**Hand-over note: folding quadcopter for survey crews**

The customer surveys quarries and power lines and builds its own field equipment. It wants a folding quadcopter with a steerable video camera and a separate sensor payload. One person drives out, unpacks it, flies it and looks after it.

- **Volume:** 60 a year.
- **Payload:** 0.9 kg, held safely at 3 g. The first payload is the customer's mapping camera: 84 × 62 × 62 mm, 220 g, looking down, with 12 V and 5 W over its network cable.
- **Power:** the chargers are for six-cell, 22.2 V lithium packs. Hovering without payload should take 770 W.
- **Flight:** 15 minutes of hover with full payload and a fifth of the charge left. Full thrust at least 1.5 times the loaded weight, for gusts at the quarry's edge.
- **Mass:** under 9 kg without payload.
- **Size:** at most 2 m across the spinning blades. Folded, with batteries in, it goes on a van shelf 600 × 600 mm and 650 mm high.
- **Handling:** unfolding and battery changes without tools.
- **Video camera:** turns 100° to either side of the nose, looks from straight down to 15° up, and swings at 90°/s.
- **Ground:** rubble and stubble. Apart from the landing gear, nothing may hang lower than 120 mm when it stands ready to fly.
- **Safety:** one dead battery mustn't bring it down. The motors can be stopped from the ground and at the craft even if the autopilot hangs.
- **Weather:** dust, and a short shower on the way home.
- **Cost:** aim for 4,500 euros in parts and labour, without mapping camera and handset.

The customer's workshop makes light-metal and plastic equipment. It doesn't work carbon fibre, and there is money for one moulding tool on this job.

---

## What four rotors have to lift

The design mass is 7.0 kg. Until a craft has been weighed I size for 7.9 kg, so 8.8 kg with payload, or 86 N. The 1.5 ratio then asks for 32 N per rotor. The rotor can give 38 N, and the frame is sized for that; the controllers' current limit holds it to 33 N.

- Arm: 38 N at 346 mm from its hinge is 13.1 N m.
- Payload: 0.9 kg at 3 g is 27 N.

## Rotor size, fold and battery place

| Choice | Option | Result |
|---|---|---|
| Rotor | 500 mm | For equal lift, power goes up as 660/500: about 1,020 W. Misses 770 W |
| | **660 mm** | 1.72 m over the blades, about 90 mm between discs |
| | 760 mm | Saves power and still spans under 2 m, but the arm grows by 71 mm and, folded down, reaches below the skids |
| Fold | Level, along the sides | The hinges lie 137 mm off the centreline, and the arms would run into the battery holders at 80 to 173 mm |
| | Arms that unplug | Loose arms, and power plugs opened in dust every day |
| | **Down by 90°** | Each arm hangs at its corner, its pod 50 mm off the ground |
| Batteries | Both flat on the deck | 252 × 165 mm of cases bury the autopilot and satellite receiver |
| | **One upright on each side** | Deck and belly stay free, and each lifts straight out |

The mapping payload hangs behind the centre and the video camera ahead of it, so their weights partly balance.

## Frame without carbon

Two 1.6 mm plates of 7075-T6 stand 35 mm apart and clamp the four arm forks. At the middle of a fork's screws the moment is 38 N × 374 mm = 14.2 N m. Over 36.6 mm between the plates' middles that is 390 N, or about 97 N for each of four M3 screws. A third plate below carries payload, camera and legs. The battery holders, four posts and two braces join it to the bay as a cage. Lightly loaded sheet is phenolic laminate.

The arm is a 25 × 0.8 mm tube in 7075. Its weakest section is at the key hole inside the sleeve: 38 N × 311 mm on about 320 mm³ gives 37 MPa. Three times that at the hole's edge is still far below yield. Stiffness matters more: the tip bends about 1 mm at full thrust.

## A hinge without play

A milled sleeve swings in the fork. Thrust presses its heel on the fork's floor: 13.1 N m over 24 mm is about 550 N. A chin on the fork stops the folded arm. A knurled M10 × 1 screw with a 60° cone locks both positions. Each seat lies 0.6° short, so the cone pulls the arm onto its stop.

Unlocked, the arm's weight asks for about 1.9 N m (0.57 kg at 0.34 m). Disc springs press with 1,320 N. With friction of 0.2 at radii of 5.3 and 6.25 mm they give 3.0 N m, so the arm doesn't drop on a hand.

## Torque at each driven axis

- **Rotor:** hover takes 0.5 N m at 3,000 rpm, or 0.57 with payload, and full thrust 0.88 N m at 3,900 rpm. The bought motor is rated at 0.7 N m, so full thrust is for gusts only. At 0.04 N m/A it takes 22 A, which is the controllers' limit. No gearing is needed.
- **Pan:** 0.2 kg at 50 mm, brought to 120°/s in 0.1 s, takes 0.2 × 0.05² × 21 = 0.01 N m. The motor is rated at 0.04.
- **Tilt:** 0.1 kg, 10 mm out of balance, takes 0.01 N m. The same motor serves.

Motors come with their own bearings. Blades fold by hand on 6 mm shoulder screws, each under a light disc spring.

## Two packs, one bus

Each pack holds 9 Ah and can give 90 A. Together they store 2 × 9 × 22.2 = 400 Wh. Each enters the power board through its own soft-starting switch, which passes no current back. With one pack dead, loaded hover draws about 930 W / 22.2 V = 42 A from the other. In a gust, though, four controllers at 30 A could ask it for 120 A, and its protection would drop the craft. So they are set to 22 A, or 88 A together; that leaves 0.88 N m and 33 N per rotor. The avionics are fed from both packs, ahead of the switches.

The controllers must not brake electrically, because the bus has nowhere to send that current.

The arming switch and the radio's stop output each ground one line that cuts the motor bus without the autopilot. A broken lead doesn't cut it. I prefer a lost stop to a falling craft, so both stops are tested before flight. The power board must also refuse to start the motors until it has seen each stop work. That circuit is still to be worked out: each stop needs its own line, and a dip in the supply mustn't make the board forget the test in flight.

## Payload and camera

The payload housing is 87 × 107 mm inside. It hangs on four silicone mounts of 1.15 N/mm. At 27 N they would give 6 mm, so two cable ties with 5 mm of slack catch it first. Legs of 338 mm put the lowest item, the video aerial's tip, 154 mm above the ground.

## Wires

Each arm's loom drops through the bare tube before the sleeve goes on. Slit rubber bushes hold it at both ends, and it crosses the hinge in the open. Battery leads loop over the cases to upright inlets in the deck. One network cable brings data and 12 V to the mapping camera.

## How 60 a year are made

| Pieces | Material | Process |
|---|---|---|
| Centre and floor plates | 7075-T6 sheet | Laser-cut, anodised |
| Braces, trays, gimbal plate, board cover | Phenolic laminate | Drilled, routed |
| Arm tubes, legs, skids | 7075-T6 tube | Sawn; arm tubes and legs drilled in a jig |
| Forks, sleeves, clamps, hubs | 6061-T6 | Milled; inside corners take the cutter's radius |
| Motor plates, shelves, hub plates | 6061-T6 sheet | Laser-cut, then drilled |
| Posts / lock screws | 6061-T6 / stainless 303 | Turned |
| Holders, pods, hood, dome, fairing, leg fittings, housings, gimbal arm, plug guard | PA12 | Printed from powder |
| Battery shells | PC-ABS | Injection moulded |
| Bushes, collars / pads, gasket / pod lenses | EPDM / foam / acrylic | Laser-cut |
| Power and link boards | FR4 | Etched, reflowed |
| Motors, blades, controllers, packs, radio | – | Bought |

The one mould goes to the battery shell. Both halves of a case are the same, so it makes 240 a year. Pods and leg fittings reach that number too, but they are much smaller and so cost less to print.

## Assembly and service

1. Forks, holders, standoffs, nose fairing and power board go on the bottom plate.
2. The floor, built up with radio tray, payload and camera, comes from below. Landing gear and braces follow.
3. The arms, with motors and controllers (set to 22 A) but without pods, are hinged in and plugged.
4. The deck closes the bay. Hood, dome, pods, propellers and batteries come last.

Under the hood a hatch reaches the tail's plugs. The power board is harder to reach: the hood and 32 deck screws come off first.

## Check against the brief

| Target | Verdict |
|---|---|
| 0.9 kg at 3 g | To be tested; ties rated 80 N each back up the mounts |
| Mapping camera | Met: 84 mm in 87 mm, powered over its cable; 5 W at 12 V takes 0.42 A from a branch fused at 1 A |
| 22.2 V | Met in voltage: six cells of 3.7 V in series. The packs' balance socket has nine pins, where six cells need seven; it must be matched to the customer's chargers or get an adapter lead |
| 770 W hover | To be tested: with about 20 W for the electronics, 628 W at the shafts needs drives of 84% efficiency, at 7.75 kg. At 7.9 kg expect 790 W. If the first craft takes more than 770 W, weight has to come off: down to 7.5 kg if the drives only reach 80% |
| 15 minutes loaded | To be tested: 320 Wh / 930 W = 20 minutes |
| Thrust 1.5 | To be tested: 4 × 33 / 86 = 1.53 at the 22 A limit |
| Under 9 kg | To be tested: 7.0 kg, at most 7.9 expected |
| 2 m spread | Met: 1.72 m |
| Van shelf | To be tested: about 520 × 490 × 570 mm, with each folded propeller strapped upright to its arm |
| No tools | Met: knurled screws, hand-folded blades, hook-and-loop straps |
| Camera movement | Met: 120° each way, 90° down to 20° up, 120°/s |
| 120 mm clearance | Met: 154 mm |
| One dead battery | To be tested, with the switches' soft start and all four controllers at the 22 A limit, as with about 1 A for the electronics they take 89 of the pack's 90 A; the limit stays with both packs working, so the rotors' 38 N is never available |
| Independent stop | Missed: the switch at the tail is reached below the level of the turning blades, 530 mm inside the rear edge of their circles. It must be made to work from behind them; the longer reach adds some mass and has to fold for the shelf, and both are still to be worked out. So is the power board's check of the stops. Both stops are to be tested before each flight, as a broken lead disables them |
| Dust and shower | To be tested; motors are open and battery cases vented. The bay is open below and at the tail, and the link board has only a flat cover above it, so both boards need a protective coating, which isn't specified yet |
| 60 a year | Met with one mould |
| 4,500 euros | Not costed: parts and hours have to be priced before release; cut sheet, printed plastics, bought motors and one shared shell serve it |

Weak spots:

- The arms' bending modes are estimated at 23 to 38 Hz. The rotors pass them on the way to 50 Hz in hover, so a tap test comes first. If it finds a mode near the speeds of flight, the arm's stiffness must be changed so that the mode moves clear of them.
- The camera has no roll axis, and a bank tilts the picture.
- Nothing on the craft locks a folded propeller, and it could swing round on its motor. Four hook-and-loop straps, 20 × 400 mm, still have to go on the parts list: one is to tie each pair of blades to the arm tube before the arm goes down.

The model that follows still has the tail switch out of safe reach and a power board that starts the motors with the stops untried. No craft goes to the customer before these two are put right; the weight can wait for the first hover.

design.py (build123d, millimetres) builds the pieces and their assembly, and ends with product, the parts list, where each made piece names the folder of its shop programs. Its other words: bodies: what moves as one, the first standing still; joins: how the copies of a body hold; joints: a tree, each at 0 in the pose drawn; stops: copies that meet at the end of a range; order: each copy with the way it comes from, and how far; show: about six seconds of the product at work; yearly: how many are made in a year; spec: the ratings, loads, sizes and flows of such a product; drives: what moves each axis; tools: tool points with their payload; balances: it walks, flies, swims or balances; harnesses: wires and cables with their ends, holds and runs, cut to length. Part 1 of 3:

FILE: design.py
"""Folding quadcopter with two side batteries, a camera gimbal and a sensor payload. The nose is +x."""
import math
from functools import cache

from build123d import *


CUT = Mode.SUBTRACT
SIDES = (-1, 1)
M3_CLEAR, M25_CLEAR, M4_CLEAR = 3.4, 2.9, 4.5
PITCH = {2: 0.4, 2.5: 0.45, 3: 0.5, 4: 0.7, 5: 0.8, 8: 0.75, 10: 1}

# Centre frame
FRAME_T = 1.6
SHEET, DECK_T = 2, 3
FLOOR_TOP, BAY_Z, BAY_H = 365, 442, 35  # top of the floor plate; the bay between the centre plates
FLOOR_Z, TOP_Z = FLOOR_TOP - FRAME_T, BAY_Z + BAY_H + FRAME_T
PLATE_X, PLATE_TIP = 133, 25  # nose edge; half width under an arm fork
CAGE_X, CAGE_Y, CAGE_H = 69, 171, BAY_Z - FRAME_T - FLOOR_TOP
CAGE_POSTS = [(x, s * y) for x, y in ((62, 64), (-99, 43)) for s in SIDES]  # they carry the floor by the gimbal and by the tray
NOSE_POST, INNER_POST = (124, 74), (102, 58)
POST_D, POST_BORE, POST_BOSS = 5, 5.4, 9
ARM_TIE, TAIL_TIES, TIE_SPAN = (90, 70), [(-124, s * 50) for s in SIDES], 8  # pairs of holes for cable ties

# Arms: x runs along the tube from above the pivot
ARM_ANGLES = (-45, 45, 135, 225)
ARM_NAMES = ("front right", "front left", "rear left", "rear right")
SPINS = (1, -1, 1, -1)  # anticlockwise from above is +1
ROTOR_ANGLES = (58, -72, 55, -15)
DIHEDRAL, FOLD = 5, 90
PIVOT_R, PIVOT_H, PIVOT_DROP = 194, 8, 8  # from the centre; over the bottom plate; under the tube's axis
PIN_D, PIN_PLAY, PIN_THREAD, PIN_SOCKET = 6, 0.04, 5, 3  # shoulder screws; depth of a pivot's seat in its ear
PLAIN_PIVOT, SPRUNG_PIVOT, BLADE_PIN = (10, 6), (14, 6), (16, 8)  # lengths of shoulder and thread
DISC_T, PIVOT_SPRING_H, WASHER_T, FRICTION_T = 0.7, 2.95, 1.6, 0.5  # disc springs and their stack as fitted; ground washer; fibre washer
LOCK_R, LOCK_ANGLE, LOCK_DRAW = 18.5, 82.5, 0.6  # round the pivot; each seat lies this angle short, so that the cone draws the arm onto its stop
LOCK_THREAD, LOCK_BOSS, LOCK_KNOB = 10, (16, 5), (16, 6)  # M10 x 1; diameters and heights
LOCK_THREAD_Z, LOCK_RELIEF = (1.6, 11.5), 2  # from the face of the ear
LOCK_HOLE, LOCK_SEAT, LOCK_CONE, LOCK_PILOT = 6, 8, 60, (5.4, 4.5)  # the seat and its angle; the pilot's diameter and depth in the ear
FORK_X, FORK_W, FORK_GAP, FORK_WEB = (-38, 11), 43.9, 32.1, 3
FORK_FLOOR, CHIN_X, CHIN_DROP = 3, (-16, -PIVOT_H), 8  # the stops of the spread and of the folded arm
FORK_SCREWS = [(x, s * 19) for x in (-34, -22) for s in SIDES]
FORK_WINDOW, WIRE_H, WIRE_BORE = (-18, 22, 13), 17.5, 19  # window: middle, length, height
SLOT_R, OUTLINE_R = 6.5, 8.5  # left by the cutters
EAR_W, EAR_GAP, EAR_END, EAR_TOP, HEEL, SOLE_X = 31, 13, 11, 16, (-25, 16.5), (-4, 18.5)  # heel and sole: as they stand in the fork
SLEEVE_D, SLEEVE_END, LUG_W, LUG_DROP, SLIT, SLIT_LEN = 30, 50, 14, 20, 2, 34
PINCH_SCREWS = [(x, -16.5) for x in (27, 43)]
TUBE_D, TUBE_START, TUBE_LEN = 25, 10, 321
ARM_WALL, TUBE_WALL = 0.8, 1
TUBE_SEAT = TUBE_D + 0.1  # drawn tube runs up to 0.1 over size
MOTOR_X = 346
KEY_X, KEY_HOLE, KEY_SEAT = 35, 3.1, SLEEVE_D / 2 - 0.4  # a screw's tip in the tube clocks it at each end
BUSH_T, BUSH_BORE, BUSH_DEPTH = 5, 7.6, 3
RUBBER_GRIP = 0.5  # interference of pushed-on rubber pieces

# Motor mounts and pods: origin where the rotor's axis crosses the tube's
CLAMP_X, CLAMP_T, CLAMP_W, CLAMP_H, CLAMP_BOLT = (-38.5, -19.5), 8, 39, 15, 15.5
CLAMP_BOLTS = [(x, s * CLAMP_BOLT) for x in CLAMP_X for s in SIDES]
SADDLE_SCREWS = [*CLAMP_BOLTS, (CLAMP_X[0], 0)]  # the last is the key
KEY_HOLES = (KEY_X - TUBE_START, MOTOR_X + CLAMP_X[0] - TUBE_START)
MOUNT_T, SHELF_T, MOUNT_W = 3, 3, 40
POD_X, POD_W, POD_Z, POD_WALL, POD_FLOOR = (-46, 51), 43.6, (-26, 18), 1.5, 3
POD_STEP = (-5, -11)  # where the walls drop to the tray
POD_SCREWS = [(x, s * 15.5) for x in (-29, 34) for s in SIDES]
LENS_X, LENS_L, LENS_W, LENS_T = 2.5, 80, 22, 1
DRAIN_X, DRAIN_L, DRAIN_W = -37.5, 12, 6  # a slot from the lens's well to the low end of the floor
ESC_X, ESC_W, ESC_H, ESC_SCREWS, LIGHT_SIZE = (10, 39), 24, 9, ((13, 0), (36, 0)), (16, 18, 3)
ESC_POWER_Z, ESC_SIGNAL_Z, ESC_PHASE_X = CLAMP_H, 5, 29  # its sockets

# Motors: z = 0 is the seat
MOTOR_D, RING_BORE, RING_Z = 76, 73.6, (5, 24)
BASE_D, BASE_T, BASE_HUB, MOTOR_PCD = 66, 2, (39, 5), 32
VENTS, VENT_D, VENT_R = 8, 11, 25.5
STATOR_D, STATOR_BORE, STATOR_Z, SLOTS, POLES = 68, 22, (11, 19), 24, 28
SHAFT_D, PILOT_D = 8, 12
BELL_Z, BELL_WEB, NECK_D, NECK_TOP, SPOKES = (21.5, 28.5), 2.5, 26, 35, 6
SHAFT_Z = (0.5, NECK_TOP + 4)
HUB_PCD = 18

# Propellers: z = 0 is the top of the motor's neck
BLADE_PIVOT, ROOT_W, ROOT_T, HUB_END, HUB_PLATE_T, WING_TOP = 28, 20, 7, 16, 2.5, 8
THRUST_T, SPRING_T, SPRING_H = 0.5, 0.35, 0.55  # a slip washer on each side of the root; the disc spring, and its height as fitted
HUB_H = WING_TOP + ROOT_T + 2 * THRUST_T + SPRING_H
WING_Z = (HUB_H + HUB_PLATE_T - BLADE_PIN[0], WING_TOP)  # the nut stops on the screw's shoulder
BLADE_ROWS = [  # from the pivot, leading edge, trailing edge, pitch angle, thickness, thickness of the trailing edge, rise of the leading edge
    (11, 9.7, -9.7, 0, 6.6, 6.2, 0.2), (21, 10, -13, 5, 6.2, 3.8, 1.2), (32, 11, -20, 12, 5.6, 1.5, 3), (45, 12, -29, 17, 5, 0.5, 5),
    (60, 13, -37, 20, 4.6, 0.3, 6.5), (82, 13, -36, 16, 4.2, 0.3, 6.5), (112, 12, -33, 12, 3.7, 0.3, 6.2), (150, 11, -29, 8.5, 3.2, 0.3, 6),
    (200, 9, -24, 6, 2.6, 0.3, 6), (250, 7, -18, 4.5, 2, 0.3, 6), (283, 4, -13, 4, 1.5, 0.3, 6), (302, -2, -9, 3.5, 0.9, 0.3, 6)]
AEROFOIL = [(1, 0), (0.6, 0.78), (0.3, 1), (0.1, 0.82), (0.025, 0.56), (0, 0.3), (0.025, 0.12), (0.1, 0.04), (0.3, 0), (0.6, 0), (1, 0)]  # Clark Y: back, nose, face

# Batteries and their holders: +y is outward
HOLDER_Y, HOLDER_L, HOLDER_W, HOLDER_H, HOLDER_WALL, RIB = 124, 130, 88, 110, 1.5, (2.5, 5)  # rib: thickness, height
HOLDER_POSTS = [(s * 72, y) for s in SIDES for y in (-36, 1)]
BRACE_SCREWS = [(y, z) for y in (-30, 30) for z in (10, 64)]
CASE_L, CASE_W, CASE_H, CASE_R, CASE_WALL, CASE_SEAT, CASE_DRAFT = 126, 81, 165, 10, 1.4, 5, 1
CELL_D, CELL_H, CELL_PITCH, PACK_W, PACK_R, PACK_H = 18.4, 65, 20, 62, 10, 158.5  # 18650 cells
END_RIBS, SIDE_RIB_Z, RIB_ROOT, RIB_DRAFT = (16, 56), (12, 128), 1.5, 0.5  # they hold the pack by its frames; end ribs: from the middle, height
CASE_INLET, CASE_VENT, CASE_VENT_Z = 22, (25.2, 6), (122, 134, 146)  # the top vent of one end takes the JST XH balance socket
PAD_T, LEAD_HOLE, LEAD_BORE, LEAD_WELL = 4, 14, 11, (24, 3)  # the case squeezes the pad; well: diameter, depth
STRAP_X, STRAP_W, STRAP_T = 40, 20, 1.5
STRAP_SLOT, STRAP_HEM = HOLDER_H - 5, 4  # each half of a strap comes in through a slot under the rim, up to its sewn hem
CASE_TAPER = (STRAP_X - STRAP_W / 2) * math.tan(math.radians(CASE_DRAFT))  # what the draft takes off a side at the strap

# Landing gear
LEG_X, LEG_Y, SPLAY, LEG_D, LEG_LEN, LEG_SEAT = 58, 146, 13, 20, 338, 8
SKID_D, SKID_LEN, CAP_D, CAP_LEN, CAP_DEPTH = 12, 392, 24, 30, 25
LEG_REACH = (FLOOR_Z - CAP_D / 2) / math.cos(math.radians(SPLAY))
LEG_START = LEG_REACH - LEG_SEAT - LEG_LEN
SOCKET_D, SOCKET_LEN, SOCKET_SCREWS, TEE_H, LEG_BOLT = 25, 60, (-16, 12), 36, 16  # bolts: from the leg's ends
LEG_HOLES = ((LEG_BOLT, (0, 1, 0)), (LEG_LEN - LEG_BOLT, (1, 0, 0)))  # the tee's bolt faces outward
BOLT_SEATS, SOCKET_PAD = 24.6, 2.5  # over the spot faces; the holder's floor under the socket screws

# Electronics
BOARD_T, BOARD_LIFT, POWER_BOARD, POWER_POSTS = 1.6, 20, (104, 136), (23, 62)
BATTERY_PLUG, ARM_PLUG_Y, SIGNAL_PLUG_Y, TAIL_PLUG_Y = (-10, 55), 39, 56, 16  # sockets of the power board
XT90, COLLAR_T = (10, 21, 21), 2  # body of an upright XT90 inlet, which stands through the deck; its rubber collar
XT60_HALF = 3.6  # half the pitch of an XT60's pins
PILOT_PLUGS, LINK_PLUG_X, SOCKET_INSET = ((-39, -10), (-39, 9)), (8, -12), 3.5
RJ45_PEGS = (-30.35, 5.715)  # locating pegs of the RJ45 socket
ETHERNET = ["ETH_TXP", "ETH_TXN", "ETH_RXP", "ETH_RXN"]
PINS = {  # the nets of each socket, from pin 1 on
    "pilot supply": ["PILOT_5V", "PILOT_5V", "AMPS", "VOLTS", "GND", "GND"],  # Pixhawk DS-009 analogue power port
    "pilot signals": ["MOTOR1", "MOTOR2", "MOTOR3", "MOTOR4", "GND", "RADIO_TX", "RADIO_RX", "GIMBAL_TX", "GIMBAL_RX", "GND"],
    "gimbal": ["GIMBAL_12V", "GIMBAL_TX", "GIMBAL_RX", "GND"],
    "radio": ["RADIO_12V", "RADIO_TX", "RADIO_RX", "GND", "RUN"],
    "link": ["LINK_12V", "GND"],
    "satellite": ["PILOT_5V", "GPS_TX", "GPS_RX", "SCL", "SDA", "GND"],
    "ethernet": ETHERNET,
    "payload": [*ETHERNET[:3], "POE_12V", "POE_12V", ETHERNET[3], "GND", "GND"],  # RJ45, 100BASE-TX with power on the spare pairs
}
DAMPER_H, BELLOWS_H, PILOT_DAMPERS, PILOT_SIZE = 15, 8, (21, 23), (54, 36, 16)
PILOT_BELLOWS, PAYLOAD_BELLOWS, GIMBAL_BELLOWS = (14, 0.7), (14, 1.1), (16, 0.8)  # hollow dampers for 22, 19 and 16 Hz: diameter, wall
HOOD_BOXES = [((-74, 41), 70, 38), ((-124, -62), 128, 12)]  # ends, width and height of its high part and of its low tail
HOOD_WALL, HOOD_RIM, GASKET_T, GASKET_GAP = 1.2, (3, 2), 2, 1.4  # rim: width, thickness
HOOD_SCREWS = [(x, s * y) for x, y in ((-108, 71.5), (-48, 42.5), (28, 42.5)) for s in SIDES]
DOME_X, DOME_D, DOME_H = 82, 68, 20
DOME_PCD, DOME_SEAT, GPS_X, GPS_SIZE = 56, 3, 86, (36, 36, 12)
PILOT_SCREWS = ((-18, 0), (18, 0))
SWITCH_AT = (-20, 17)
TRAY_X, TRAY_W = (-238, -78), 64
TRAY_BOLTS = [(x, s * 20) for x in (-84, -98) for s in SIDES]
LINK_X, LINK_BOARD, LINK_POSTS, LINK_LIFT, COVER_LIFT = -156, (74, 62), (32, 26), 10, 25
RADIO_X, RADIO_SIZE, RADIO_PORT = -176, (60, 42, 22), (-24, 14)
RADIO_SCREWS = [(x, s * 15) for x in (-8, 24) for s in SIDES]
ANTENNA_AT, ANTENNA_LEAN, ANTENNA_KNUCKLE = (-230, 25), (0, -7), 18
SMA_D, SMA_PITCH, SMA_HOLE = 6.35, 0.706, 6.5  # SMA, 1/4-36 UNS

# Payload
PAYLOAD_X, PAYLOAD_L, PAYLOAD_W, PAYLOAD_H, PAYLOAD_CORNER, PAYLOAD_WALL = -64, 90, 110, 97, 14, 1.5
LID_H, PAYLOAD_DAMPERS, PAYLOAD_SCREW_Z, PAYLOAD_FLOOR = 8, (20, 40), (18, 89), 2.5
PAYLOAD_Z = FLOOR_Z - DAMPER_H - LID_H - PAYLOAD_H
TETHER_HOLES = [(0, s * PAYLOAD_DAMPERS[1] + k * TIE_SPAN / 2) for s in SIDES for k in SIDES]
SENSOR_SIZE, SENSOR_SCREWS, SENSOR_LENS, SENSOR_PORT = (84, 62, 62), (32, 22), 38, (18, 12)

# Gimbal
GIMBAL_X, GIMBAL_POSTS, GIMBAL_POST_D, GIMBAL_DROP = 66, (28, 27), 6, 68
GIMBAL_POST_LEN, DAMPER_NECK = GIMBAL_DROP + DECK_T + BELLOWS_H - GIMBAL_BELLOWS[1], 10  # the plate rests on dampers at the ends of the posts
GUARD_D, GUARD_H = 27, 9
SERVO_D, SERVO_BACK, SERVO_H, SERVO_PCD = 35, 10, 18, 19
TILT_AT = (-47, -59)  # back of the tilt motor, from the face of the pan motor
YOKE_FLANGE, YOKE_WALL = 7, 4
CAMERA_L, CAMERA_W, CAMERA_H, CAMERA_WALL, CAMERA_X = 74, 38, 40, 2, 48
CAMERA_STEP = (14, 3)  # where its roof steps up, and how far
CAMERA_SCREWS = [(x, s * 15.5) for x in (4.5, CAMERA_L - 4.5) for s in SIDES]
AERIAL_X, AERIAL_LEN, AERIAL_LEAN = 18, 32, -8
GYRO_X, GYRO_SIZE = 19, (20, 20, 5)


def corners(x, y):
    return [(i * x, j * y) for i, j in ((1, -1), (1, 1), (-1, 1), (-1, -1))]


def circle_of(pcd, count=4, start=45):
    turns = [math.radians(start + 360 * k / count) for k in range(count)]
    return [(pcd / 2 * math.cos(t), pcd / 2 * math.sin(t)) for t in turns]


def facing(point, way):
    """A place whose z axis points that way."""
    return Location(Plane(point, z_dir=way))


def rod(d, z0, z1, mode=Mode.ADD):
    with Locations((0, 0, (z0 + z1) / 2)):
        Cylinder(d / 2, abs(z1 - z0), mode=mode)


def block(x, y, z, mode=Mode.ADD):
    with Locations((sum(x) / 2, sum(y) / 2, sum(z) / 2)):
        Box(abs(x[1] - x[0]), abs(y[1] - y[0]), abs(z[1] - z[0]), mode=mode)


def across(width):
    return -width / 2, width / 2


def slab(length, width, radius, z0, z1, x=0, mode=Mode.ADD):
    with BuildSketch(Plane.XY.offset(z0)) as plan:
        with Locations((x, 0)):
            RectangleRounded(length, width, radius)
    extrude(plan.sketch, z1 - z0, mode=mode)


def hexagon(flats, z0, z1, mode=Mode.ADD):
    with BuildSketch(Plane.XY.offset(z0)) as plan:
        RegularPolygon(flats / 2, 6, major_radius=False)
    extrude(plan.sketch, z1 - z0, mode=mode)


def turned(profile, mode=Mode.ADD):
    """Revolves (radius, z) points about z."""
    with BuildSketch(Plane.XZ) as half:
        Polygon(*profile, align=None)
    revolve(half.sketch, Axis.Z, mode=mode)


FLIP = Rot(180, 0, 0)
IN_FORK = Pos(0, 0, PIVOT_H) * Rot(0, -DIHEDRAL, 0) * Pos(0, 0, PIVOT_DROP)
FORKS = [Rot(0, 0, a) * Pos(PIVOT_R, 0, BAY_Z) for a in ARM_ANGLES]
HOLDERS = [Rot(0, 0, a) * Pos(0, HOLDER_Y, FLOOR_TOP) for a in (180, 0)]
SOCKETS = [Rot(0, 0, a) * Pos(s * LEG_X, LEG_Y, FLOOR_Z) for a in (180, 0) for s in SIDES]


def in_plan(places, points):
    return [tuple((place * Pos(*p)).position)[:2] for place in places for p in points]


BAY_POSTS = corners(*INNER_POST) + corners(*NOSE_POST) + in_plan(HOLDERS, HOLDER_POSTS)
PLATE_SCREWS = in_plan(FORKS, FORK_SCREWS) + BAY_POSTS
DOME_SCREWS = circle_of(DOME_PCD, 3, 0)
DECK_THREADS = HOOD_SCREWS + in_plan([Pos(DOME_X, 0)], DOME_SCREWS)
INLETS = [(BATTERY_PLUG[0], s * BATTERY_PLUG[1]) for s in SIDES]


# ---- Centre frame

def centre_outline():
    """Both centre plates: a tip for each fork, whose chin it locates, and a notch for each battery holder."""
    notch_x, notch_y = HOLDER_L / 2 + 0.5, HOLDER_Y - HOLDER_W / 2 - 0.5
    with BuildSketch() as plan:
        Rectangle(2 * PLATE_X, 2 * PLATE_X)
        chamfer(plan.vertices(), 20)
        for angle in ARM_ANGLES[:2]:
            Rectangle(2 * (PIVOT_R + CHIN_X[0] - 0.1), 2 * PLATE_TIP, rotation=angle)
        with Locations([(0, s * (notch_y + 50)) for s in SIDES]):
            Rectangle(2 * notch_x, 100, mode=CUT)
        fillet(plan.vertices(), 3)
        with Locations(PLATE_SCREWS):
            Circle(M3_CLEAR / 2, mode=CUT)
    return plan.sketch


@cache
def make_bottom_plate():
    with BuildPart() as plate:
        with BuildSketch():
            add(centre_outline())
            with Locations(corners(*POWER_POSTS) + CAGE_POSTS):
                Circle(M3_CLEAR / 2, mode=CUT)
            with Locations([*(Pos(*at) for at in corners(*ARM_TIE)), *(Pos(*at) * Rot(0, 0, 90) for at in TAIL_TIES)]), GridLocations(TIE_SPAN, 0, 2, 1):
                Circle(M3_CLEAR / 2, mode=CUT)
            RectangleRounded(28, 116, 8, mode=CUT)  # windows
            with GridLocations(100, 0, 2, 1):
                RectangleRounded(36, 116, 8, mode=CUT)
            with GridLocations(200, 0, 2, 1):
                RectangleRounded(36, 76, 8, mode=CUT)
        extrude(amount=FRAME_T)
    return plate.part


@cache
def make_top_plate():
    with BuildPart() as plate:
        with BuildSketch():
            add(centre_outline())
            with Locations(corners(*PILOT_DAMPERS)):
                Circle(M3_CLEAR / 2, mode=CUT)
            with Locations(DECK_THREADS):
                Circle(3 / 2, mode=CUT)
            with Locations(INLETS):
                RectangleRounded(XT90[0] + 2, XT90[1] + 2, 1, mode=CUT)  # battery inlets
            with Locations((-50, 0)):
                RectangleRounded(38, 48, 8, mode=CUT)  # signal leads, under the hood
            with Locations((-97, 0)):
                RectangleRounded(36, 84, 8, mode=CUT)  # hatch to the tail's plugs, under the hood
        extrude(amount=FRAME_T)
    return plate.part


@cache
def make_inlet_collar():
    with BuildPart() as collar:
        slab(XT90[0] + 9, XT90[1] + 9, 3, 0, COLLAR_T)
        block(across(XT90[0]), across(XT90[1]), (0, COLLAR_T), CUT)
    return collar.part


def hood_boxes(grow, z0, z1=None, mode=Mode.ADD):
    for ends, width, height in HOOD_BOXES:
        with BuildPart(mode=Mode.PRIVATE) as box:
            slab(ends[1] - ends[0] + 2 * grow, width + 2 * grow, 9 + grow, z0, z1 or height + grow, sum(ends) / 2)
            if not z1:
                fillet(box.edges().group_by(Axis.Z)[-1], 6 + grow)
        add(box.part, mode=mode)


@cache
def make_hood():
    """Covers the autopilot and the deck's windows. Its feet limit the gasket's squeeze; its snout leads into the dome."""
    rim_top, nose = GASKET_GAP + HOOD_RIM[1], HOOD_BOXES[0][0][1]
    with BuildSketch(Plane.XZ) as snout:
        Polygon((nose - 4, rim_top), (nose + 10, rim_top), (nose + 10, 13.5), (nose + 7, 13.5), (nose, 28), (nose - 4, 28), align=None)
    with BuildPart() as hood:
        hood_boxes(0, GASKET_GAP)
        hood_boxes(HOOD_RIM[0], GASKET_GAP, rim_top)
        extrude(snout.sketch, 6.5, both=True)
        with Locations(HOOD_SCREWS):
            rod(12, GASKET_GAP, rim_top)
            rod(8, 0, GASKET_GAP)
            rod(M3_CLEAR, 0, rim_top, CUT)
        hood_boxes(-HOOD_WALL, 0, mode=CUT)
        with BuildSketch(Plane.XZ):
            Polygon((nose - 4, rim_top), (nose + 10, rim_top), (nose + 10, 12.2), (nose + 6, 12.2), (nose - 1, 26.7), (nose - 4, 26.7), align=None)
        extrude(amount=6.5 - HOOD_WALL, both=True, mode=CUT)
    return hood.part


@cache
def make_hood_gasket():
    with BuildPart() as gasket:
        hood_boxes(HOOD_RIM[0], 0, GASKET_T)
        hood_boxes(-HOOD_WALL, 0, GASKET_T, CUT)
    return gasket.part


@cache
def make_floor_plate():
    with BuildPart() as plate:
        with BuildSketch() as plan:
            Rectangle(2 * (CAGE_X + SHEET), 2 * CAGE_Y)
            with Locations((GIMBAL_X, 0)):
                Rectangle(2 * GIMBAL_POSTS[0] + 14, 2 * GIMBAL_POSTS[1] + 14)
            with Locations((PAYLOAD_X, 0)):
                Rectangle(PAYLOAD_L - 8, 2 * PAYLOAD_DAMPERS[1] + 18)
            fillet(plan.vertices(), 3)
            with Locations([(0, s * HOLDER_Y) for s in SIDES]):
                RectangleRounded(80, 66, 10, mode=CUT)  # windows
            RectangleRounded(44, 124, 10, mode=CUT)
            with Locations((GIMBAL_X - 14, 0)):
                Circle(11, mode=CUT)
            with Locations(CAGE_POSTS + TRAY_BOLTS + in_plan([Pos(GIMBAL_X, 0)], corners(*GIMBAL_POSTS)) + in_plan([Pos(PAYLOAD_X, 0)], corners(*PAYLOAD_DAMPERS) + TETHER_HOLES)):
                Circle(M3_CLEAR / 2, mode=CUT)
            with Locations(in_plan(SOCKETS, [(0, y) for y in SOCKET_SCREWS])):
                Circle(M4_CLEAR / 2, mode=CUT)
        extrude(amount=FRAME_T)
    return plate.part


@cache
def make_cage_brace():
    """Front and rear wall of the cage: x runs across the craft, y up."""
    with BuildPart() as brace:
        with BuildSketch() as plan:
            with Locations((0, 0.2)):
                Rectangle(2 * CAGE_Y, CAGE_H - 2.4, align=(Align.CENTER, Align.MIN))
            Polygon((-42, 48), (42, 48), (74, 57), (74, 68), (-74, 68), (-74, 57), align=None, mode=CUT)
            Polygon((-74, 9), (74, 9), (74, 16), (42, 27), (-42, 27), (-74, 16), align=None, mode=CUT)
            fillet(plan.vertices(), 3)
            with Locations([(s * 68, 38) for s in SIDES]):
                SlotOverall(32, 19, mode=CUT)
            with Locations([(s * 130, 41) for s in SIDES]), GridLocations(0, 16, 1, 4):
                SlotOverall(13, 7, mode=CUT)
            with Locations([(s * (HOLDER_Y + y), z) for s in SIDES for y, z in BRACE_SCREWS]):
                Circle(M3_CLEAR / 2, mode=CUT)
        extrude(amount=SHEET)
    return brace.part


@cache
def make_nose_fairing():
    """Closes the bay at the nose, and runs on behind both front forks."""
    outside, inside = [(130, 88), (89, 129), (78, 129)], [(78, 127.5), (88.4, 127.5), (128.5, 87.4)]
    with BuildPart() as fairing:
        with BuildSketch():
            Polygon(*outside, *inside, *[(x, -y) for x, y in (outside + inside)[::-1]], align=None)
            with Locations(corners(*NOSE_POST)[:2]):
                Circle(POST_BOSS / 2)
                Rectangle(5, POST_BOSS, align=(Align.MIN, Align.CENTER))
                Circle(POST_BORE / 2, mode=CUT)
        extrude(amount=BAY_H)
        with Locations([Rot(0, 0, a) * facing((PIVOT_R + FORK_X[0], 0, WIRE_H), (-1, 0, 0)) for a in ARM_ANGLES[:2]]):
            rod(WIRE_BORE + 4, 0, 6, CUT)  # arm leads
    return fairing.part


@cache
def make_dome():
    with BuildPart() as hollow:
        rod(DOME_D - 3, 0, DOME_H - 1.5)
        fillet(hollow.edges().sort_by(Axis.Z)[-1], 8.5)
        with Locations(DOME_SCREWS):
            rod(10, 0, DOME_H, CUT)
    with BuildPart() as dome:
        rod(DOME_D, 0, DOME_H)
        fillet(dome.edges().sort_by(Axis.Z)[-1], 10)
        add(hollow.part, mode=CUT)
        with Locations(DOME_SCREWS):  # screw wells
            rod(6.6, DOME_SEAT, DOME_H, CUT)
            rod(M3_CLEAR, 0, DOME_SEAT, CUT)
        block((-DOME_D / 2, -DOME_D / 2 + 5), across(13.6), (0, 14), CUT)  # for the hood's snout
    return dome.part


@cache
def make_pilot_tray():
    with BuildPart() as tray:
        slab(PILOT_SIZE[0], 2 * PILOT_DAMPERS[1] + 12, 5, 0, SHEET)
        with Locations([*corners(*PILOT_DAMPERS), *PILOT_SCREWS]):
            Hole(M3_CLEAR / 2)
    return tray.part


# ---- Arms

def round_pivot(angle):
    """The place in the fork at that angle on the lock's circle, z toward the lock's side."""
    turn = math.radians(angle)
    return facing((LOCK_R * math.cos(turn), 0, PIVOT_H + LOCK_R * math.sin(turn)), (0, -1, 0))


LOCK = round_pivot(LOCK_ANGLE)
LOCK_SEATS = [IN_FORK.inverse() * round_pivot(angle) for angle in (LOCK_ANGLE - LOCK_DRAW, LOCK_ANGLE + FOLD + LOCK_DRAW)]
CONE_SLOPE = math.tan(math.radians(LOCK_CONE / 2))


@cache
def make_arm_fork():
    """Its floor stops the spread arm, and its chin the folded one."""
    with BuildPart() as fork:
        with BuildSketch(Plane.XZ) as side:
            with Locations((FORK_X[0], 0)):
                Rectangle(FORK_X[1] - FORK_X[0], BAY_H, align=Align.MIN)
            fillet(side.vertices().group_by(Axis.X)[-1], 7)
            with Locations((CHIN_X[0], -CHIN_DROP)):
                Rectangle(CHIN_X[1] - CHIN_X[0], CHIN_DROP, align=Align.MIN)
            with Locations((FORK_WINDOW[0], WIRE_H)):
                RectangleRounded(*FORK_WINDOW[1:], 4.5, mode=CUT)
            with Locations((0, PIVOT_H)):
                Circle(PIN_D / 2, mode=CUT)
        extrude(amount=FORK_W / 2, both=True)
        with Locations(LOCK):
            rod(LOCK_BOSS[0], FORK_W / 2, FORK_W / 2 + LOCK_BOSS[1])
            rod(LOCK_THREAD, 0, FORK_W, CUT)
        slab(80, FORK_GAP, SLOT_R, FORK_FLOOR, BAY_H, FORK_X[0] + FORK_WEB + 40, CUT)
        slab(80, FORK_GAP, SLOT_R, -0.5, FORK_FLOOR, CHIN_X[1] - SLOT_R + 40, CUT)
        with Locations(facing((FORK_X[0], 0, WIRE_H), (1, 0, 0))):
            rod(WIRE_BORE, 0, 10, CUT)
        with Locations(FORK_SCREWS), Locations(Pos(), Pos(0, 0, BAY_H) * FLIP):
            rod(3, 0, 7.3, CUT)
            rod(2.5, 0, 8.5, CUT)
    return fork.part


def lock_pin_profile():
    """From the tip up; z = 0 is the face of the ear. The cone bears on one flank of its seat."""
    pilot, thread, knob = LOCK_PILOT[0] / 2, LOCK_THREAD / 2, LOCK_KNOB[0] / 2
    at_face, core = LOCK_SEAT / 2 - LOCK_R * math.radians(LOCK_DRAW), thread - 0.7
    neck = LOCK_THREAD_Z[1] + LOCK_RELIEF
    return [(pilot - 0.5, -LOCK_PILOT[1]), (pilot, 0.5 - LOCK_PILOT[1]), (pilot, (pilot - at_face) / CONE_SLOPE), (core, (core - at_face) / CONE_SLOPE),
            (thread, LOCK_THREAD_Z[0]), (thread, neck), (knob - 0.5, neck), (knob, neck + 0.5), (knob, neck + LOCK_KNOB[1] - 0.5), (knob - 0.5, neck + LOCK_KNOB[1])]


@cache
def make_lock_pin():
    """A knurled cone screw. It takes the play out of the hinge, spread or folded; its pilot holds until it is four turns out."""
    profile = lock_pin_profile()
    with BuildPart() as pin:
        turned([(0, profile[0][1]), *profile, (0, profile[-1][1])])
        with BuildSketch(Plane.XY.offset(LOCK_THREAD_Z[1])):
            Circle(LOCK_THREAD / 2)
            Circle(LOCK_THREAD / 2 - 0.8, mode=CUT)
        extrude(amount=LOCK_RELIEF, mode=CUT)
    return pin.part


def sleeve_side():
    """The ears from the side. Their heel lies on the fork's floor when spread, and their sole on its chin when folded."""
    in_fork = [(-9, HEEL[1]), HEEL, (HEEL[0], FORK_FLOOR), (SOLE_X[0] - 6, FORK_FLOOR), (SOLE_X[0], 0), (SOLE_X[1], 0)]
    instep, top, heel, arch, ball, toe = [tuple((IN_FORK.inverse() * Pos(x, 0, z)).position)[::2] for x, z in in_fork]
    crown = (-3, EAR_TOP)
    with BuildSketch() as side:
        Polygon(instep, top, heel, arch, ball, toe, (toe[0] + 5, -LUG_DROP), (SLEEVE_END, -LUG_DROP), (SLEEVE_END, EAR_TOP), crown, align=None)
        for corner, radius in ((instep, OUTLINE_R), (arch, OUTLINE_R), (toe, OUTLINE_R), (top, 4), (crown, 4), (ball, 5), (heel, 1)):
            fillet(side.vertices().sort_by_distance((*corner, 0))[0], radius)
    return side.sketch


def sleeve_end():
    with BuildSketch() as end:
        Circle(SLEEVE_D / 2)
        Rectangle(LUG_W, LUG_DROP + 2, align=(Align.CENTER, Align.MAX))
        fillet(end.vertices().filter_by_position(Axis.Y, -SLEEVE_D / 2, -1), 5.5)  # left by the cutter
    return end.sketch


@cache
def make_arm_sleeve():
    with BuildPart() as sleeve:
        extrude(Plane.XZ * sleeve_side(), EAR_W / 2, both=True)
        with BuildSketch(Plane.YZ.offset(EAR_END)):
            Rectangle(60, 60)
            add(sleeve_end(), mode=CUT)
        extrude(amount=SLEEVE_END, mode=CUT)
        slab(60, EAR_GAP, SLOT_R - 1, -LUG_DROP, EAR_TOP, TUBE_START - 3 - 30, CUT)
        with Locations(Rot(0, 90, 0)):
            rod(TUBE_SEAT, TUBE_START, SLEEVE_END, CUT)
            rod(WIRE_BORE, TUBE_START - 5, TUBE_START, CUT)
            with Locations((0, 0, SLEEVE_END - 0.25)):
                Cone(TUBE_SEAT / 2, TUBE_SEAT / 2 + 0.5, 0.5, mode=CUT)
        with Locations([facing((0, 0, -PIVOT_DROP), (0, s, 0)) for s in SIDES]):
            rod(PIN_THREAD, 0, EAR_W / 2, CUT)
            rod(PIN_D, EAR_W / 2 - PIN_SOCKET, EAR_W / 2, CUT)
        with Locations(LOCK_SEATS):
            rod(LOCK_HOLE, *across(EAR_W), CUT)
            with Locations((0, 0, EAR_W / 2)):
                Cone(0, LOCK_SEAT / 2, LOCK_SEAT / 2 / CONE_SLOPE, align=(Align.CENTER, Align.CENTER, Align.MAX), mode=CUT)
        with Locations((KEY_X, 0, 0)):
            rod(3, 0, KEY_SEAT, CUT)
            rod(8, KEY_SEAT, EAR_TOP, CUT)
        with Locations([facing((x, 0, z), (0, 1, 0)) for x, z in PINCH_SCREWS]):
            rod(3, -EAR_W / 2, 0, CUT)
            rod(M3_CLEAR, 0, LUG_W / 2, CUT)
            rod(6, LUG_W / 2 - 1, EAR_W / 2, CUT)
        with BuildSketch(Plane.XY.offset(-LUG_DROP)):
            with Locations((SLEEVE_END, 0)):
                SlotOverall(2 * SLIT_LEN, SLIT)
        extrude(amount=10, mode=CUT)
    return sleeve.part


@cache
def make_ring(outside, bore, height):
    with BuildPart() as ring:
        rod(outside, 0, height)
        Hole(bore / 2)
    return ring.part


@cache
def make_arm_tube():
    with BuildPart() as tube:
        rod(TUBE_D, 0, TUBE_LEN)
        Hole(TUBE_D / 2 - ARM_WALL)
        with Locations([facing((0, 0, z), (-1, 0, 0)) for z in KEY_HOLES]):
            rod(KEY_HOLE, 0, TUBE_D, CUT)
    return tube.part


@cache
def make_wire_bush():
    """Slit, so that it goes round the finished harness before it is pushed into the tube."""
    with BuildPart() as bush:
        rod(TUBE_D - 2 * ARM_WALL + RUBBER_GRIP, 0, BUSH_T)
        Hole(BUSH_BORE / 2)
        block((-TUBE_D, 0), across(0.6), (0, BUSH_T), CUT)
    return bush.part


@cache
def clamp_half(hole):
    """The two stand 1 mm apart on the tube, so that the bolts squeeze it."""
    with BuildPart() as clamp:
        block(across(CLAMP_W), (0.5, CLAMP_H), across(CLAMP_T))
        Hole(TUBE_D / 2)
        with Locations([facing((s * CLAMP_BOLT, 0, 0), (0, 1, 0)) for s in SIDES]):
            rod(hole, 0, CLAMP_H, CUT)
    return clamp.part


@cache
def make_clamp_saddle():
    with BuildPart() as saddle:
        add(clamp_half(3))
        with Locations(facing((0, 0, 0), (0, 1, 0))):
            rod(3, 0, CLAMP_H, CUT)  # key screw
    return saddle.part


def make_tube_clamp():
    return clamp_half(M3_CLEAR)


@cache
def make_motor_plate():
    with BuildPart() as plate:
        slab(POD_X[1] - POD_X[0] - 4, MOUNT_W, 4, 0, MOUNT_T, sum(POD_X) / 2)
        Hole(7)  # clears the end of the shaft
        with Locations(circle_of(MOTOR_PCD)):
            Hole(M3_CLEAR / 2)
        slab(26, 28, 5, 0, MOUNT_T, 31, CUT)  # phase leads and cooling air
        with Locations([(x, y, MOUNT_T) for x, y in SADDLE_SCREWS]):
            CounterSinkHole(M3_CLEAR / 2, 3.36, counter_sink_angle=90)
    return plate.part


@cache
def make_controller_shelf():
    """Lower plate of the mount; the speed controller's heat spreader."""
    with BuildPart() as shelf:
        slab(84, MOUNT_W, 4, 0, SHELF_T, -2)
        slab(16, 28, 4, 0, SHELF_T, -5, CUT)
        slab(18, 18, 4, 0, SHELF_T, sum(CLAMP_X) / 2, CUT)
        with Locations(CLAMP_BOLTS):
            Hole(M3_CLEAR / 2)
        with Locations(*ESC_SCREWS):
            Hole(M25_CLEAR / 2)
        with Locations(POD_SCREWS):
            Hole(2.5 / 2)
    return shelf.part


@cache
def make_pod():
    length, middle, (low, high) = POD_X[1] - POD_X[0], sum(POD_X) / 2, POD_Z
    with BuildPart() as pod:
        slab(length + 1, POD_W + 1, 6.5, low, POD_STEP[1] - 4, middle)
        fillet(pod.edges().group_by(Axis.Z)[0], 3)
        slab(length - 0.8, POD_W - 0.8, 5.6, POD_STEP[1] - 4, POD_STEP[1] - 3, middle)  # the seam over the tray
        slab(length, POD_W, 6, POD_STEP[1] - 3, high, middle)
        slab(length - 2 * POD_WALL, POD_W - 2 * POD_WALL, 6 - POD_WALL, low + POD_FLOOR, high, middle, CUT)
        block((POD_X[0] - 1, POD_STEP[0]), across(POD_W + 2), (POD_STEP[1], high), CUT)
        with Locations(Rot(0, 90, 0)):
            rod(TUBE_D + 0.6, POD_X[0] - 1, POD_X[0] + 3, CUT)
        slab(LENS_L + 0.4, LENS_W + 0.4, 4.2, low, low + LENS_T, LENS_X, CUT)
        slab(LENS_L - 6, LENS_W - 6, 2, low, low + POD_FLOOR, LENS_X, CUT)
        slab(DRAIN_L, DRAIN_W, 1.5, low, low + POD_FLOOR, DRAIN_X, CUT)
        with Locations(POD_SCREWS):
            rod(8, low + POD_FLOOR, -CLAMP_H - SHELF_T)
            rod(M25_CLEAR, low, 0, CUT)
            rod(5.4, low, -CLAMP_H - SHELF_T - 3, CUT)
    return pod.part


@cache
def make_pod_lens():
    with BuildPart() as lens:
        slab(LENS_L, LENS_W, 4, 0, LENS_T)
    return lens.part


# ---- Propellers

def hub_outline():
    lean = math.asin((NECK_D - HUB_END) / 2 / BLADE_PIVOT)
    waist = Vector(math.sin(lean), math.cos(lean)) * NECK_D / 2
    end = Vector(BLADE_PIVOT, 0) + waist * HUB_END / NECK_D
    with BuildSketch() as plan:
        Circle(NECK_D / 2)
        with PolarLocations(0, 2):
            Polygon((waist.X, -waist.Y), (end.X, -end.Y), (end.X, end.Y), (waist.X, waist.Y), align=None)
        with PolarLocations(BLADE_PIVOT, 2):
            Circle(HUB_END / 2)
    return plan.sketch


HUB_STOP = BLADE_PIVOT - ROOT_W / 2 - 0.3  # a folded blade meets this face
HUB_FOOT = NECK_D - 1


@cache
def make_propeller_hub():
    """Each blade screw's shoulder stands in a reamed hole of the wing and one of the hub plate."""
    with BuildPart() as hub:
        extrude(Plane.XY.offset(WING_Z[0]) * hub_outline(), HUB_H - WING_Z[0])
        rod(HUB_FOOT, 0, WING_Z[0])
        with PolarLocations(0, 2):
            block((HUB_STOP, 40), across(NECK_D), (WING_Z[1], HUB_H), CUT)
        Hole(PILOT_D / 2)
        with Locations(circle_of(HUB_PCD)):
            Hole(M3_CLEAR / 2)
        with PolarLocations(BLADE_PIVOT, 2):
            Hole(PIN_D / 2)
    return hub.part


@cache
def make_hub_plate():
    with BuildPart() as plate:
        extrude(hub_outline(), HUB_PLATE_T)
        with Locations(circle_of(HUB_PCD)):
            Hole(M3_CLEAR / 2)
        with PolarLocations(BLADE_PIVOT, 2):
            Hole(PIN_D / 2)
    return plate.part


def blade_section(row, hand):
    """An aerofoil with a round nose; toward the root its trailing edge thickens."""
    x, lead, trail, pitch, thick, tail, rise = row
    chord, slope, nose = lead - trail, math.tan(math.radians(pitch)), len(AEROFOIL) // 2
    points = [Vector(x, hand * (lead - part * chord), rise - part * chord * slope + height * thick + (k < nose) * (1 - height) * tail * math.sqrt(part))
              for k, (part, height) in enumerate(AEROFOIL)]
    round_nose = [1 + math.copysign(math.sqrt(part), k - nose) for k, (part, height) in enumerate(AEROFOIL)]
    return Face(Wire([Edge.make_spline(points, parameters=round_nose), Edge.make_line(points[-1], points[0])]))


@cache
def make_blade(hand):  # the root's steel bush is drawn as its bore
    with BuildPart() as blade:
        loft([blade_section(row, hand) for row in BLADE_ROWS])
        block((0, BLADE_ROWS[0][0] + 0.5), across(ROOT_W), (0, ROOT_T))
        rod(ROOT_W, 0, ROOT_T)
        rod(PIN_D + 0.03, 0, ROOT_T, CUT)
    return blade.part


def make_blade_ccw():
    return make_blade(1)


def make_blade_cw():
    return make_blade(-1)


# ---- Batteries

@cache
def make_battery_holder():
    face, bay = HOLDER_W / 2, BAY_Z - FLOOR_TOP
    with BuildPart() as holder:
        slab(HOLDER_L, HOLDER_W, 3, 0, HOLDER_H)
        for z in (0, HOLDER_H / 2, HOLDER_H - RIB[0]):
            block(across(2 * CAGE_X - 1), (face - HOLDER_WALL, face + RIB[1]), (z, z + RIB[0]))
        with GridLocations(HOLDER_L - 1, 0, 2, 1):
            block(across(RIB[0]), (face - 4, face + RIB[1]), (0, HOLDER_H))
        block(across(RIB[0]), (face - 1, face + RIB[1]), (0, HOLDER_H))
        for x, y in HOLDER_POSTS:  # eyes for the standoffs between the centre plates
            block((x, x * 0.88), (y - 3, y + 3), (bay, HOLDER_H))
        with Locations(HOLDER_POSTS):
            rod(POST_BOSS, bay, bay + BAY_H)
            rod(POST_BORE, bay, bay + BAY_H, CUT)
        with Locations([facing((s * CAGE_X, y, z), (s, 0, 0)) for s in SIDES for y, z in BRACE_SCREWS]):
            rod(9, -5, 0)
            rod(4, -4.6, 0, CUT)
        slab(HOLDER_L - 2 * HOLDER_WALL, HOLDER_W - 2 * HOLDER_WALL, 3 - HOLDER_WALL, HOLDER_WALL, HOLDER_H, mode=CUT)
        with Locations(corners(16, face - 2)):  # guide ribs
            block(across(2), across(2.4), (1, HOLDER_H - 4))
        with GridLocations(2 * STRAP_X - STRAP_W + 6, 0, 2, 1):  # the battery stands on four ribs, with air under it
            with Locations([(0, s * 27) for s in SIDES]):
                block(across(6), across(32), (1, CASE_SEAT))
        with GridLocations(2 * STRAP_X, 0, 2, 1):
            block(across(STRAP_W + 1), across(HOLDER_W), (STRAP_SLOT - 1.1, STRAP_SLOT + 1.1), CUT)
        with GridLocations(2 * LEG_X, 0, 2, 1):
            block(across(12), across(HOLDER_W - 2), (1, SOCKET_PAD))
        slab(32, 60, 8, 0, HOLDER_WALL, mode=CUT)  # drain and air inlet
        with Locations([(s * LEG_X, LEG_Y - HOLDER_Y + y) for s in SIDES for y in SOCKET_SCREWS]):
            rod(M4_CLEAR, 0, SOCKET_PAD, CUT)
    return holder.part


def case_rim(inset):
    with BuildSketch(Plane.YZ) as rim:
        with Locations((0, CASE_H / 2)):
            RectangleRounded(CASE_W - 2 * inset, CASE_H - 2 * inset, CASE_R - inset)
    return rim.sketch


def case_half(inset):
    with BuildPart(mode=Mode.PRIVATE) as half:
        extrude(case_rim(inset), CASE_L / 2 - inset, taper=CASE_DRAFT)
        fillet(half.faces().sort_by(Axis.X)[-1].edges(), CASE_R - 2 - inset)
    return half.part


def case_lap(inset, x, side):
    """The inner part of the wall along one side of the rim."""
    with BuildPart(mode=Mode.PRIVATE) as lap:
        extrude(case_rim(inset) - case_rim(CASE_WALL + 0.2 * (side < 0)), 5, both=True)
        block(x, (side * 12, side * CASE_W), (0, CASE_H), Mode.INTERSECT)
    return lap.part


def case_ribs():
    root = Plane.YZ.offset(CASE_L / 2 - 1)
    with BuildPart(mode=Mode.PRIVATE) as ribs:
        with BuildSketch(root), Locations((0, CASE_H / 2)), GridLocations(2 * END_RIBS[0], CASE_H - END_RIBS[1], 2, 2):
            Rectangle(RIB_ROOT, END_RIBS[1])
        extrude(amount=PACK_W / 2 + 0.2 - root.origin.X, taper=RIB_DRAFT)
        with BuildSketch(root), Locations([(s * (PACK_W / 2 + 5), z) for s in SIDES for z in SIDE_RIB_Z]):
            Rectangle(10.2, RIB_ROOT + 0.2)
        extrude(amount=PACK_W / 4 - root.origin.X, taper=RIB_DRAFT)
        add(case_half(CASE_WALL / 2), mode=Mode.INTERSECT)
    return ribs.part


@cache
def make_battery_shell():
    """Half a case: a lip on one side of its rim laps into the other half's rebate. Air comes in under the cells, and leaves at both ends."""
    with BuildPart() as shell:
        add(case_half(0))
        add(case_half(CASE_WALL), mode=CUT)
        add(case_ribs())
        rod(CASE_INLET, 0, 3, CUT)
        with Locations([(CASE_L / 2, 0, z) for z in CASE_VENT_Z]):
            Box(4 * CASE_WALL, *CASE_VENT, mode=CUT)
        add(case_lap(CASE_WALL / 2 + 0.05, (-2, 0), 1))
        add(case_lap(CASE_WALL / 2, (0, 2.2), -1), mode=CUT)
        rod(LEAD_HOLE, CASE_H - 3, CASE_H, CUT)
    return shell.part


@cache
def make_cell_pad():
    with BuildPart() as pad:
        slab(PACK_W, PACK_W, PACK_R, 0, PAD_T)
        Hole(LEAD_WELL[0] / 2)
    return pad.part


# ---- Landing gear

def leg_bolt_seat():
    rod(M3_CLEAR, *across(BOLT_SEATS), CUT)
    for s in SIDES:
        rod(9, s * BOLT_SEATS / 2, s * SOCKET_D, CUT)


@cache
def make_leg_socket():
    with BuildPart() as socket:
        with Locations(Rot(SPLAY, 0, 0)):
            rod(SOCKET_D, -SOCKET_LEN, -4)
            with Locations(facing((0, 0, -LEG_START - LEG_BOLT), (1, 0, 0))):
                leg_bolt_seat()
        with BuildSketch():
            with Locations((0, sum(SOCKET_SCREWS) / 2)):
                RectangleRounded(SOCKET_D + 1, 42, 8)
        extrude(amount=-10)
        with Locations(Rot(SPLAY, 0, 0)):
            rod(LEG_D + 0.2, -SOCKET_LEN, -LEG_START, CUT)
            with Locations((0, 0, 0.3 - SOCKET_LEN)):
                Cone(LEG_D / 2 + 0.7, LEG_D / 2 + 0.1, 0.6, mode=CUT)
        with Locations([(0, y) for y in SOCKET_SCREWS]):
            rod(5, -8, 0, CUT)
    return socket.part


@cache
def make_leg():
    with BuildPart() as leg:
        rod(LEG_D, 0, LEG_LEN)
        Hole(LEG_D / 2 - TUBE_WALL)
        with Locations([facing((0, 0, z), along) for z, along in LEG_HOLES]):
            rod(3.2, *across(SOCKET_D), CUT)
    return leg.part


@cache
def make_skid_tee():
    with BuildPart() as tee:
        r, collar = SOCKET_D / 2, SOCKET_D / 2 + 0.8
        turned([(0, 0), (8, 0), (r, LEG_SEAT - 1), (r, TEE_H - 6), (collar, TEE_H - 5), (collar, TEE_H - 1), (collar - 1, TEE_H), (0, TEE_H)])
        with Locations(facing((0, 0, LEG_SEAT + LEG_BOLT), (0, 1, 0))):
            leg_bolt_seat()
        with Locations(Rot(0, 90, 0)):
            rod(SKID_D + 6, *across(27))
            rod(SKID_D + 0.2, *across(27), CUT)
        bore = LEG_D / 2 + 0.1
        turned([(0, LEG_SEAT), (bore, LEG_SEAT), (bore, TEE_H - 0.5), (bore + 0.5, TEE_H), (0, TEE_H)], CUT)
    return tee.part


def make_skid():
    return make_ring(SKID_D, SKID_D - 2 * TUBE_WALL, SKID_LEN)


@cache
def make_skid_cap():
    with BuildPart() as cap:
        rod(CAP_D, 0, CAP_LEN)
        fillet(cap.edges().filter_by(GeomType.CIRCLE), 4)
        with Locations([(0, 0, CAP_LEN / 2 + k * 6.5) for k in (-1, 0, 1)]):
            Torus(CAP_D / 2, 1.1, mode=CUT)
        rod(SKID_D - RUBBER_GRIP, 0, CAP_DEPTH, CUT)
    return cap.part


# ---- Radio tray and boards

@cache
def make_radio_tray():
    with BuildPart() as tray:
        slab(TRAY_X[1] - TRAY_X[0], TRAY_W, 5, 0, DECK_T, sum(TRAY_X) / 2)
        with Locations(TRAY_BOLTS + in_plan([Pos(LINK_X, 0)], corners(*LINK_POSTS)) + in_plan([Pos(RADIO_X, 0)], RADIO_SCREWS)):
            Hole(M3_CLEAR / 2)
        with Locations([(ANTENNA_AT[0], s * ANTENNA_AT[1]) for s in SIDES]):
            Hole(SMA_HOLE / 2)
        with Locations([(RADIO_X + RADIO_PORT[0], s * RADIO_PORT[1]) for s in SIDES]):
            Hole(6.5)
    return tray.part


@cache
def make_board_cover():
    with BuildPart() as cover:
        slab(LINK_BOARD[0] + 12, LINK_BOARD[1] + 2, 5, 0, SHEET)
        with Locations(corners(*LINK_POSTS)):
            Hole(M3_CLEAR / 2)
        with Locations(SWITCH_AT):
            Hole(8.2 / 2)
    return cover.part


def make_board(size, holes):
    with BuildPart() as board:
        block(across(size[0]), across(size[1]), (0, BOARD_T))
        with Locations(holes):
            Hole(3.2 / 2)
    return board.part


@cache
def make_power_board():
    return make_board(POWER_BOARD, corners(*POWER_POSTS))


@cache
def make_link_board():
    return make_board(LINK_BOARD, corners(*LINK_POSTS) + corners(*RJ45_PEGS)[:2])


# ---- Payload

def payload_outline(inset, z):
    with BuildSketch(Plane.XY.offset(z)) as plan:
        Rectangle(PAYLOAD_L - 2 * inset, PAYLOAD_W - 2 * inset)
        chamfer(plan.vertices(), PAYLOAD_CORNER - inset * (2 - math.sqrt(2)))
        fillet(plan.vertices(), 4 - inset)
    return plan.sketch


def payload_corners(z):
    """The middle of each corner face, z outward."""
    middles = corners((PAYLOAD_L - PAYLOAD_CORNER) / 2, (PAYLOAD_W - PAYLOAD_CORNER) / 2)
    return [Location(Plane((x, y, z), x_dir=(0, 0, 1), z_dir=(i, j, 0))) for (x, y), (i, j) in zip(middles, corners(1, 1))]


def payload_tabs(z, span):
    with Locations(payload_corners(z)):
        block(span, across(8), (-11, -PAYLOAD_WALL))
        rod(2.3, -11, 0, CUT)


@cache
def make_payload_housing():
    with BuildPart() as housing:
        extrude(payload_outline(0, 0), PAYLOAD_H)
        extrude(payload_outline(PAYLOAD_WALL, 0), PAYLOAD_H, mode=CUT)
        with Locations([place for z in PAYLOAD_SCREW_Z for place in payload_corners(z)]):
            rod(3.2, -3, 0, CUT)
        with Locations((-PAYLOAD_L / 2, *SENSOR_PORT)):
            Box(6, 17, 16, mode=CUT)  # RJ45 plug
    return housing.part

@cache
def make_payload_lid():
    screw = PAYLOAD_SCREW_Z[1] - PAYLOAD_H
    with BuildPart() as lid:
        extrude(payload_outline(0, 0), LID_H)
        extrude(payload_outline(2, 0), LID_H - 2, mode=CUT)
        payload_tabs(screw, (-5, LID_H - 1 - screw))
        with Locations(corners(*PAYLOAD_DAMPERS) + TETHER_HOLES):
            Hole(M3_CLEAR / 2)
    return lid.part


@cache
def make_payload_base():
    with BuildPart() as base:
        extrude(payload_outline(PAYLOAD_WALL + 0.2, 0), PAYLOAD_FLOOR)
        payload_tabs(PAYLOAD_SCREW_Z[0], (-PAYLOAD_SCREW_Z[0], 5))
        Hole(SENSOR_LENS / 2 + 0.3)
        with Locations(corners(*SENSOR_SCREWS)):
            Hole(M3_CLEAR / 2)
    return base.part


# ---- Gimbal

POST_THREAD, POST_DRILL = 8, 10


@cache
def tapped_post(length):
    with BuildPart() as post:
        rod(GIMBAL_POST_D, 0, length)
        chamfer(post.edges().filter_by(GeomType.CIRCLE), 0.3)
        with Locations(Pos(), Pos(0, 0, length) * FLIP):
            rod(3, 0, POST_THREAD, CUT)
            rod(2.5, 0, POST_DRILL, CUT)
    return post.part


def make_gimbal_post():
    return tapped_post(GIMBAL_POST_LEN)


def make_cage_post():
    return tapped_post(CAGE_H)


@cache
def make_gimbal_plate():
    with BuildPart() as plate:
        slab(2 * GIMBAL_POSTS[0] + 16, 2 * GIMBAL_POSTS[1] + 16, 8, 0, DECK_T)
        Hole(6)
        with Locations(corners(*GIMBAL_POSTS)):
            Hole(DAMPER_NECK / 2)
        with Locations(circle_of(SERVO_PCD)):
            Hole(M25_CLEAR / 2)
    return plate.part


@cache
def make_plug_guard():
    """A cap over the pan motor's socket, slotted for the lead."""
    with BuildPart() as guard:
        rod(GUARD_D, 0, GUARD_H)
        fillet(guard.edges().sort_by(Axis.Z)[-1], 3)
        offset(amount=-1.2, openings=guard.faces().sort_by(Axis.Z)[0])
        slab(GUARD_D, 10, 4.5, 0, GUARD_H, 5 - GUARD_D / 2, CUT)
    return guard.part


@cache
def make_gimbal_arm():
    """From the face of the pan motor out and down to a cup for the tilt motor; its lead runs inside."""
    x, z = TILT_AT
    with BuildPart() as arm:
        rod(SERVO_D - 3, -YOKE_FLANGE, 0)
        with BuildSketch(Plane.XZ) as side:
            Polygon((x - 1, z + 14), (x + 10, z + 14), (x + 10, -13), (-12, -YOKE_FLANGE - 1), (-12, 0), (-20, 0), (x - 1, -3), align=None)
            fillet([side.vertices().sort_by_distance(p)[0] for p in ((x + 10, -13, 0), (x - 1, -3, 0))], 3)
        extrude(amount=8, both=True)
        with Locations(facing((x, 0, z), (1, 0, 0))):
            rod(SERVO_D + 4, -YOKE_WALL, SERVO_BACK)
            rod(SERVO_D + 0.6, 0, SERVO_BACK, CUT)
            with Locations(circle_of(SERVO_PCD)):
                rod(M25_CLEAR, -YOKE_WALL, 0, CUT)
        block((x + 2, x + 8), across(10), (z, 0), CUT)
        block((x + 2, x + SERVO_BACK), across(10), (z, z + SERVO_D / 2 + 9), CUT)  # the lead slides in through the lip with its motor
        with Locations(circle_of(SERVO_PCD)):
            rod(M25_CLEAR, -YOKE_WALL, 0, CUT)
            rod(5.2, -YOKE_FLANGE, -YOKE_WALL, CUT)
    return arm.part


CAMERA_RIM = CAMERA_W / 2 - CAMERA_WALL


def camera_outline(inset, y):
    with BuildSketch(Plane.XZ.offset(-y)) as side:
        with Locations((CAMERA_L / 2, 0)):
            RectangleRounded(CAMERA_L - 2 * inset, CAMERA_H - 2 * inset, 4 - inset)
        with Locations(((CAMERA_L + CAMERA_STEP[0]) / 2, CAMERA_STEP[1])):
            RectangleRounded(CAMERA_L - CAMERA_STEP[0] - 2 * inset, CAMERA_H - 2 * inset, 4 - inset)
    return side.sketch


@cache
def make_camera_case():
    with BuildPart() as case:
        extrude(camera_outline(0, CAMERA_RIM), CAMERA_W - CAMERA_WALL)
        fillet(case.edges().group_by(Axis.Y)[0], 2)
        extrude(camera_outline(CAMERA_WALL, CAMERA_RIM), 2 * CAMERA_RIM, mode=CUT)
        with Locations([facing((x, 0, z), (0, 1, 0)) for x, z in CAMERA_SCREWS]):
            rod(7.4, -CAMERA_RIM, CAMERA_RIM)
            rod(1.7, CAMERA_RIM - 9, CAMERA_RIM, CUT)
        with Locations(Rot(0, 90, 0)):  # screws into the tilt motor, their access holes and the lead
            rod(8, 0, CAMERA_WALL, CUT)
            with Locations(circle_of(SERVO_PCD)):
                rod(M25_CLEAR, 0, CAMERA_WALL, CUT)
                rod(5.4, CAMERA_L - CAMERA_WALL, CAMERA_L, CUT)
        with Locations([facing((CAMERA_X + s * 10, -CAMERA_RIM, 0), (0, -1, 0)) for s in SIDES]):
            rod(M25_CLEAR, 0, CAMERA_WALL, CUT)
        with Locations((AERIAL_X, 0, -CAMERA_H / 2)):
            rod(5, 0, CAMERA_WALL, CUT)
    return case.part


@cache
def make_camera_cover():
    with BuildPart() as cover:
        extrude(camera_outline(0, CAMERA_W / 2), CAMERA_WALL)
        with Locations(facing((CAMERA_X, 0, 0), (0, 1, 0))):
            rod(14.6, 0, CAMERA_W, CUT)
        with Locations([facing((x, 0, z), (0, 1, 0)) for x, z in CAMERA_SCREWS]):
            rod(2.5, 0, CAMERA_W, CUT)
    return cover.part


# ---- Bought units

@cache
def make_motor_base():  # its two ball bearings are drawn as a plain bore
    top = STATOR_Z[1] + 2
    with BuildPart() as base:
        rod(BASE_D, 0, BASE_T)
        rod(BASE_HUB[0], 0, BASE_HUB[1])
        rod(STATOR_BORE + 3, 0, STATOR_Z[0])
        rod(STATOR_BORE, 0, top)
        Hole(SHAFT_D / 2 + 0.03)
        rod(PILOT_D + 1, 0, BASE_T, CUT)
        with Locations(circle_of(MOTOR_PCD)):
            Hole(3 / 2)
        with PolarLocations(VENT_R, VENTS):
            Hole(VENT_D / 2)
    return base.part
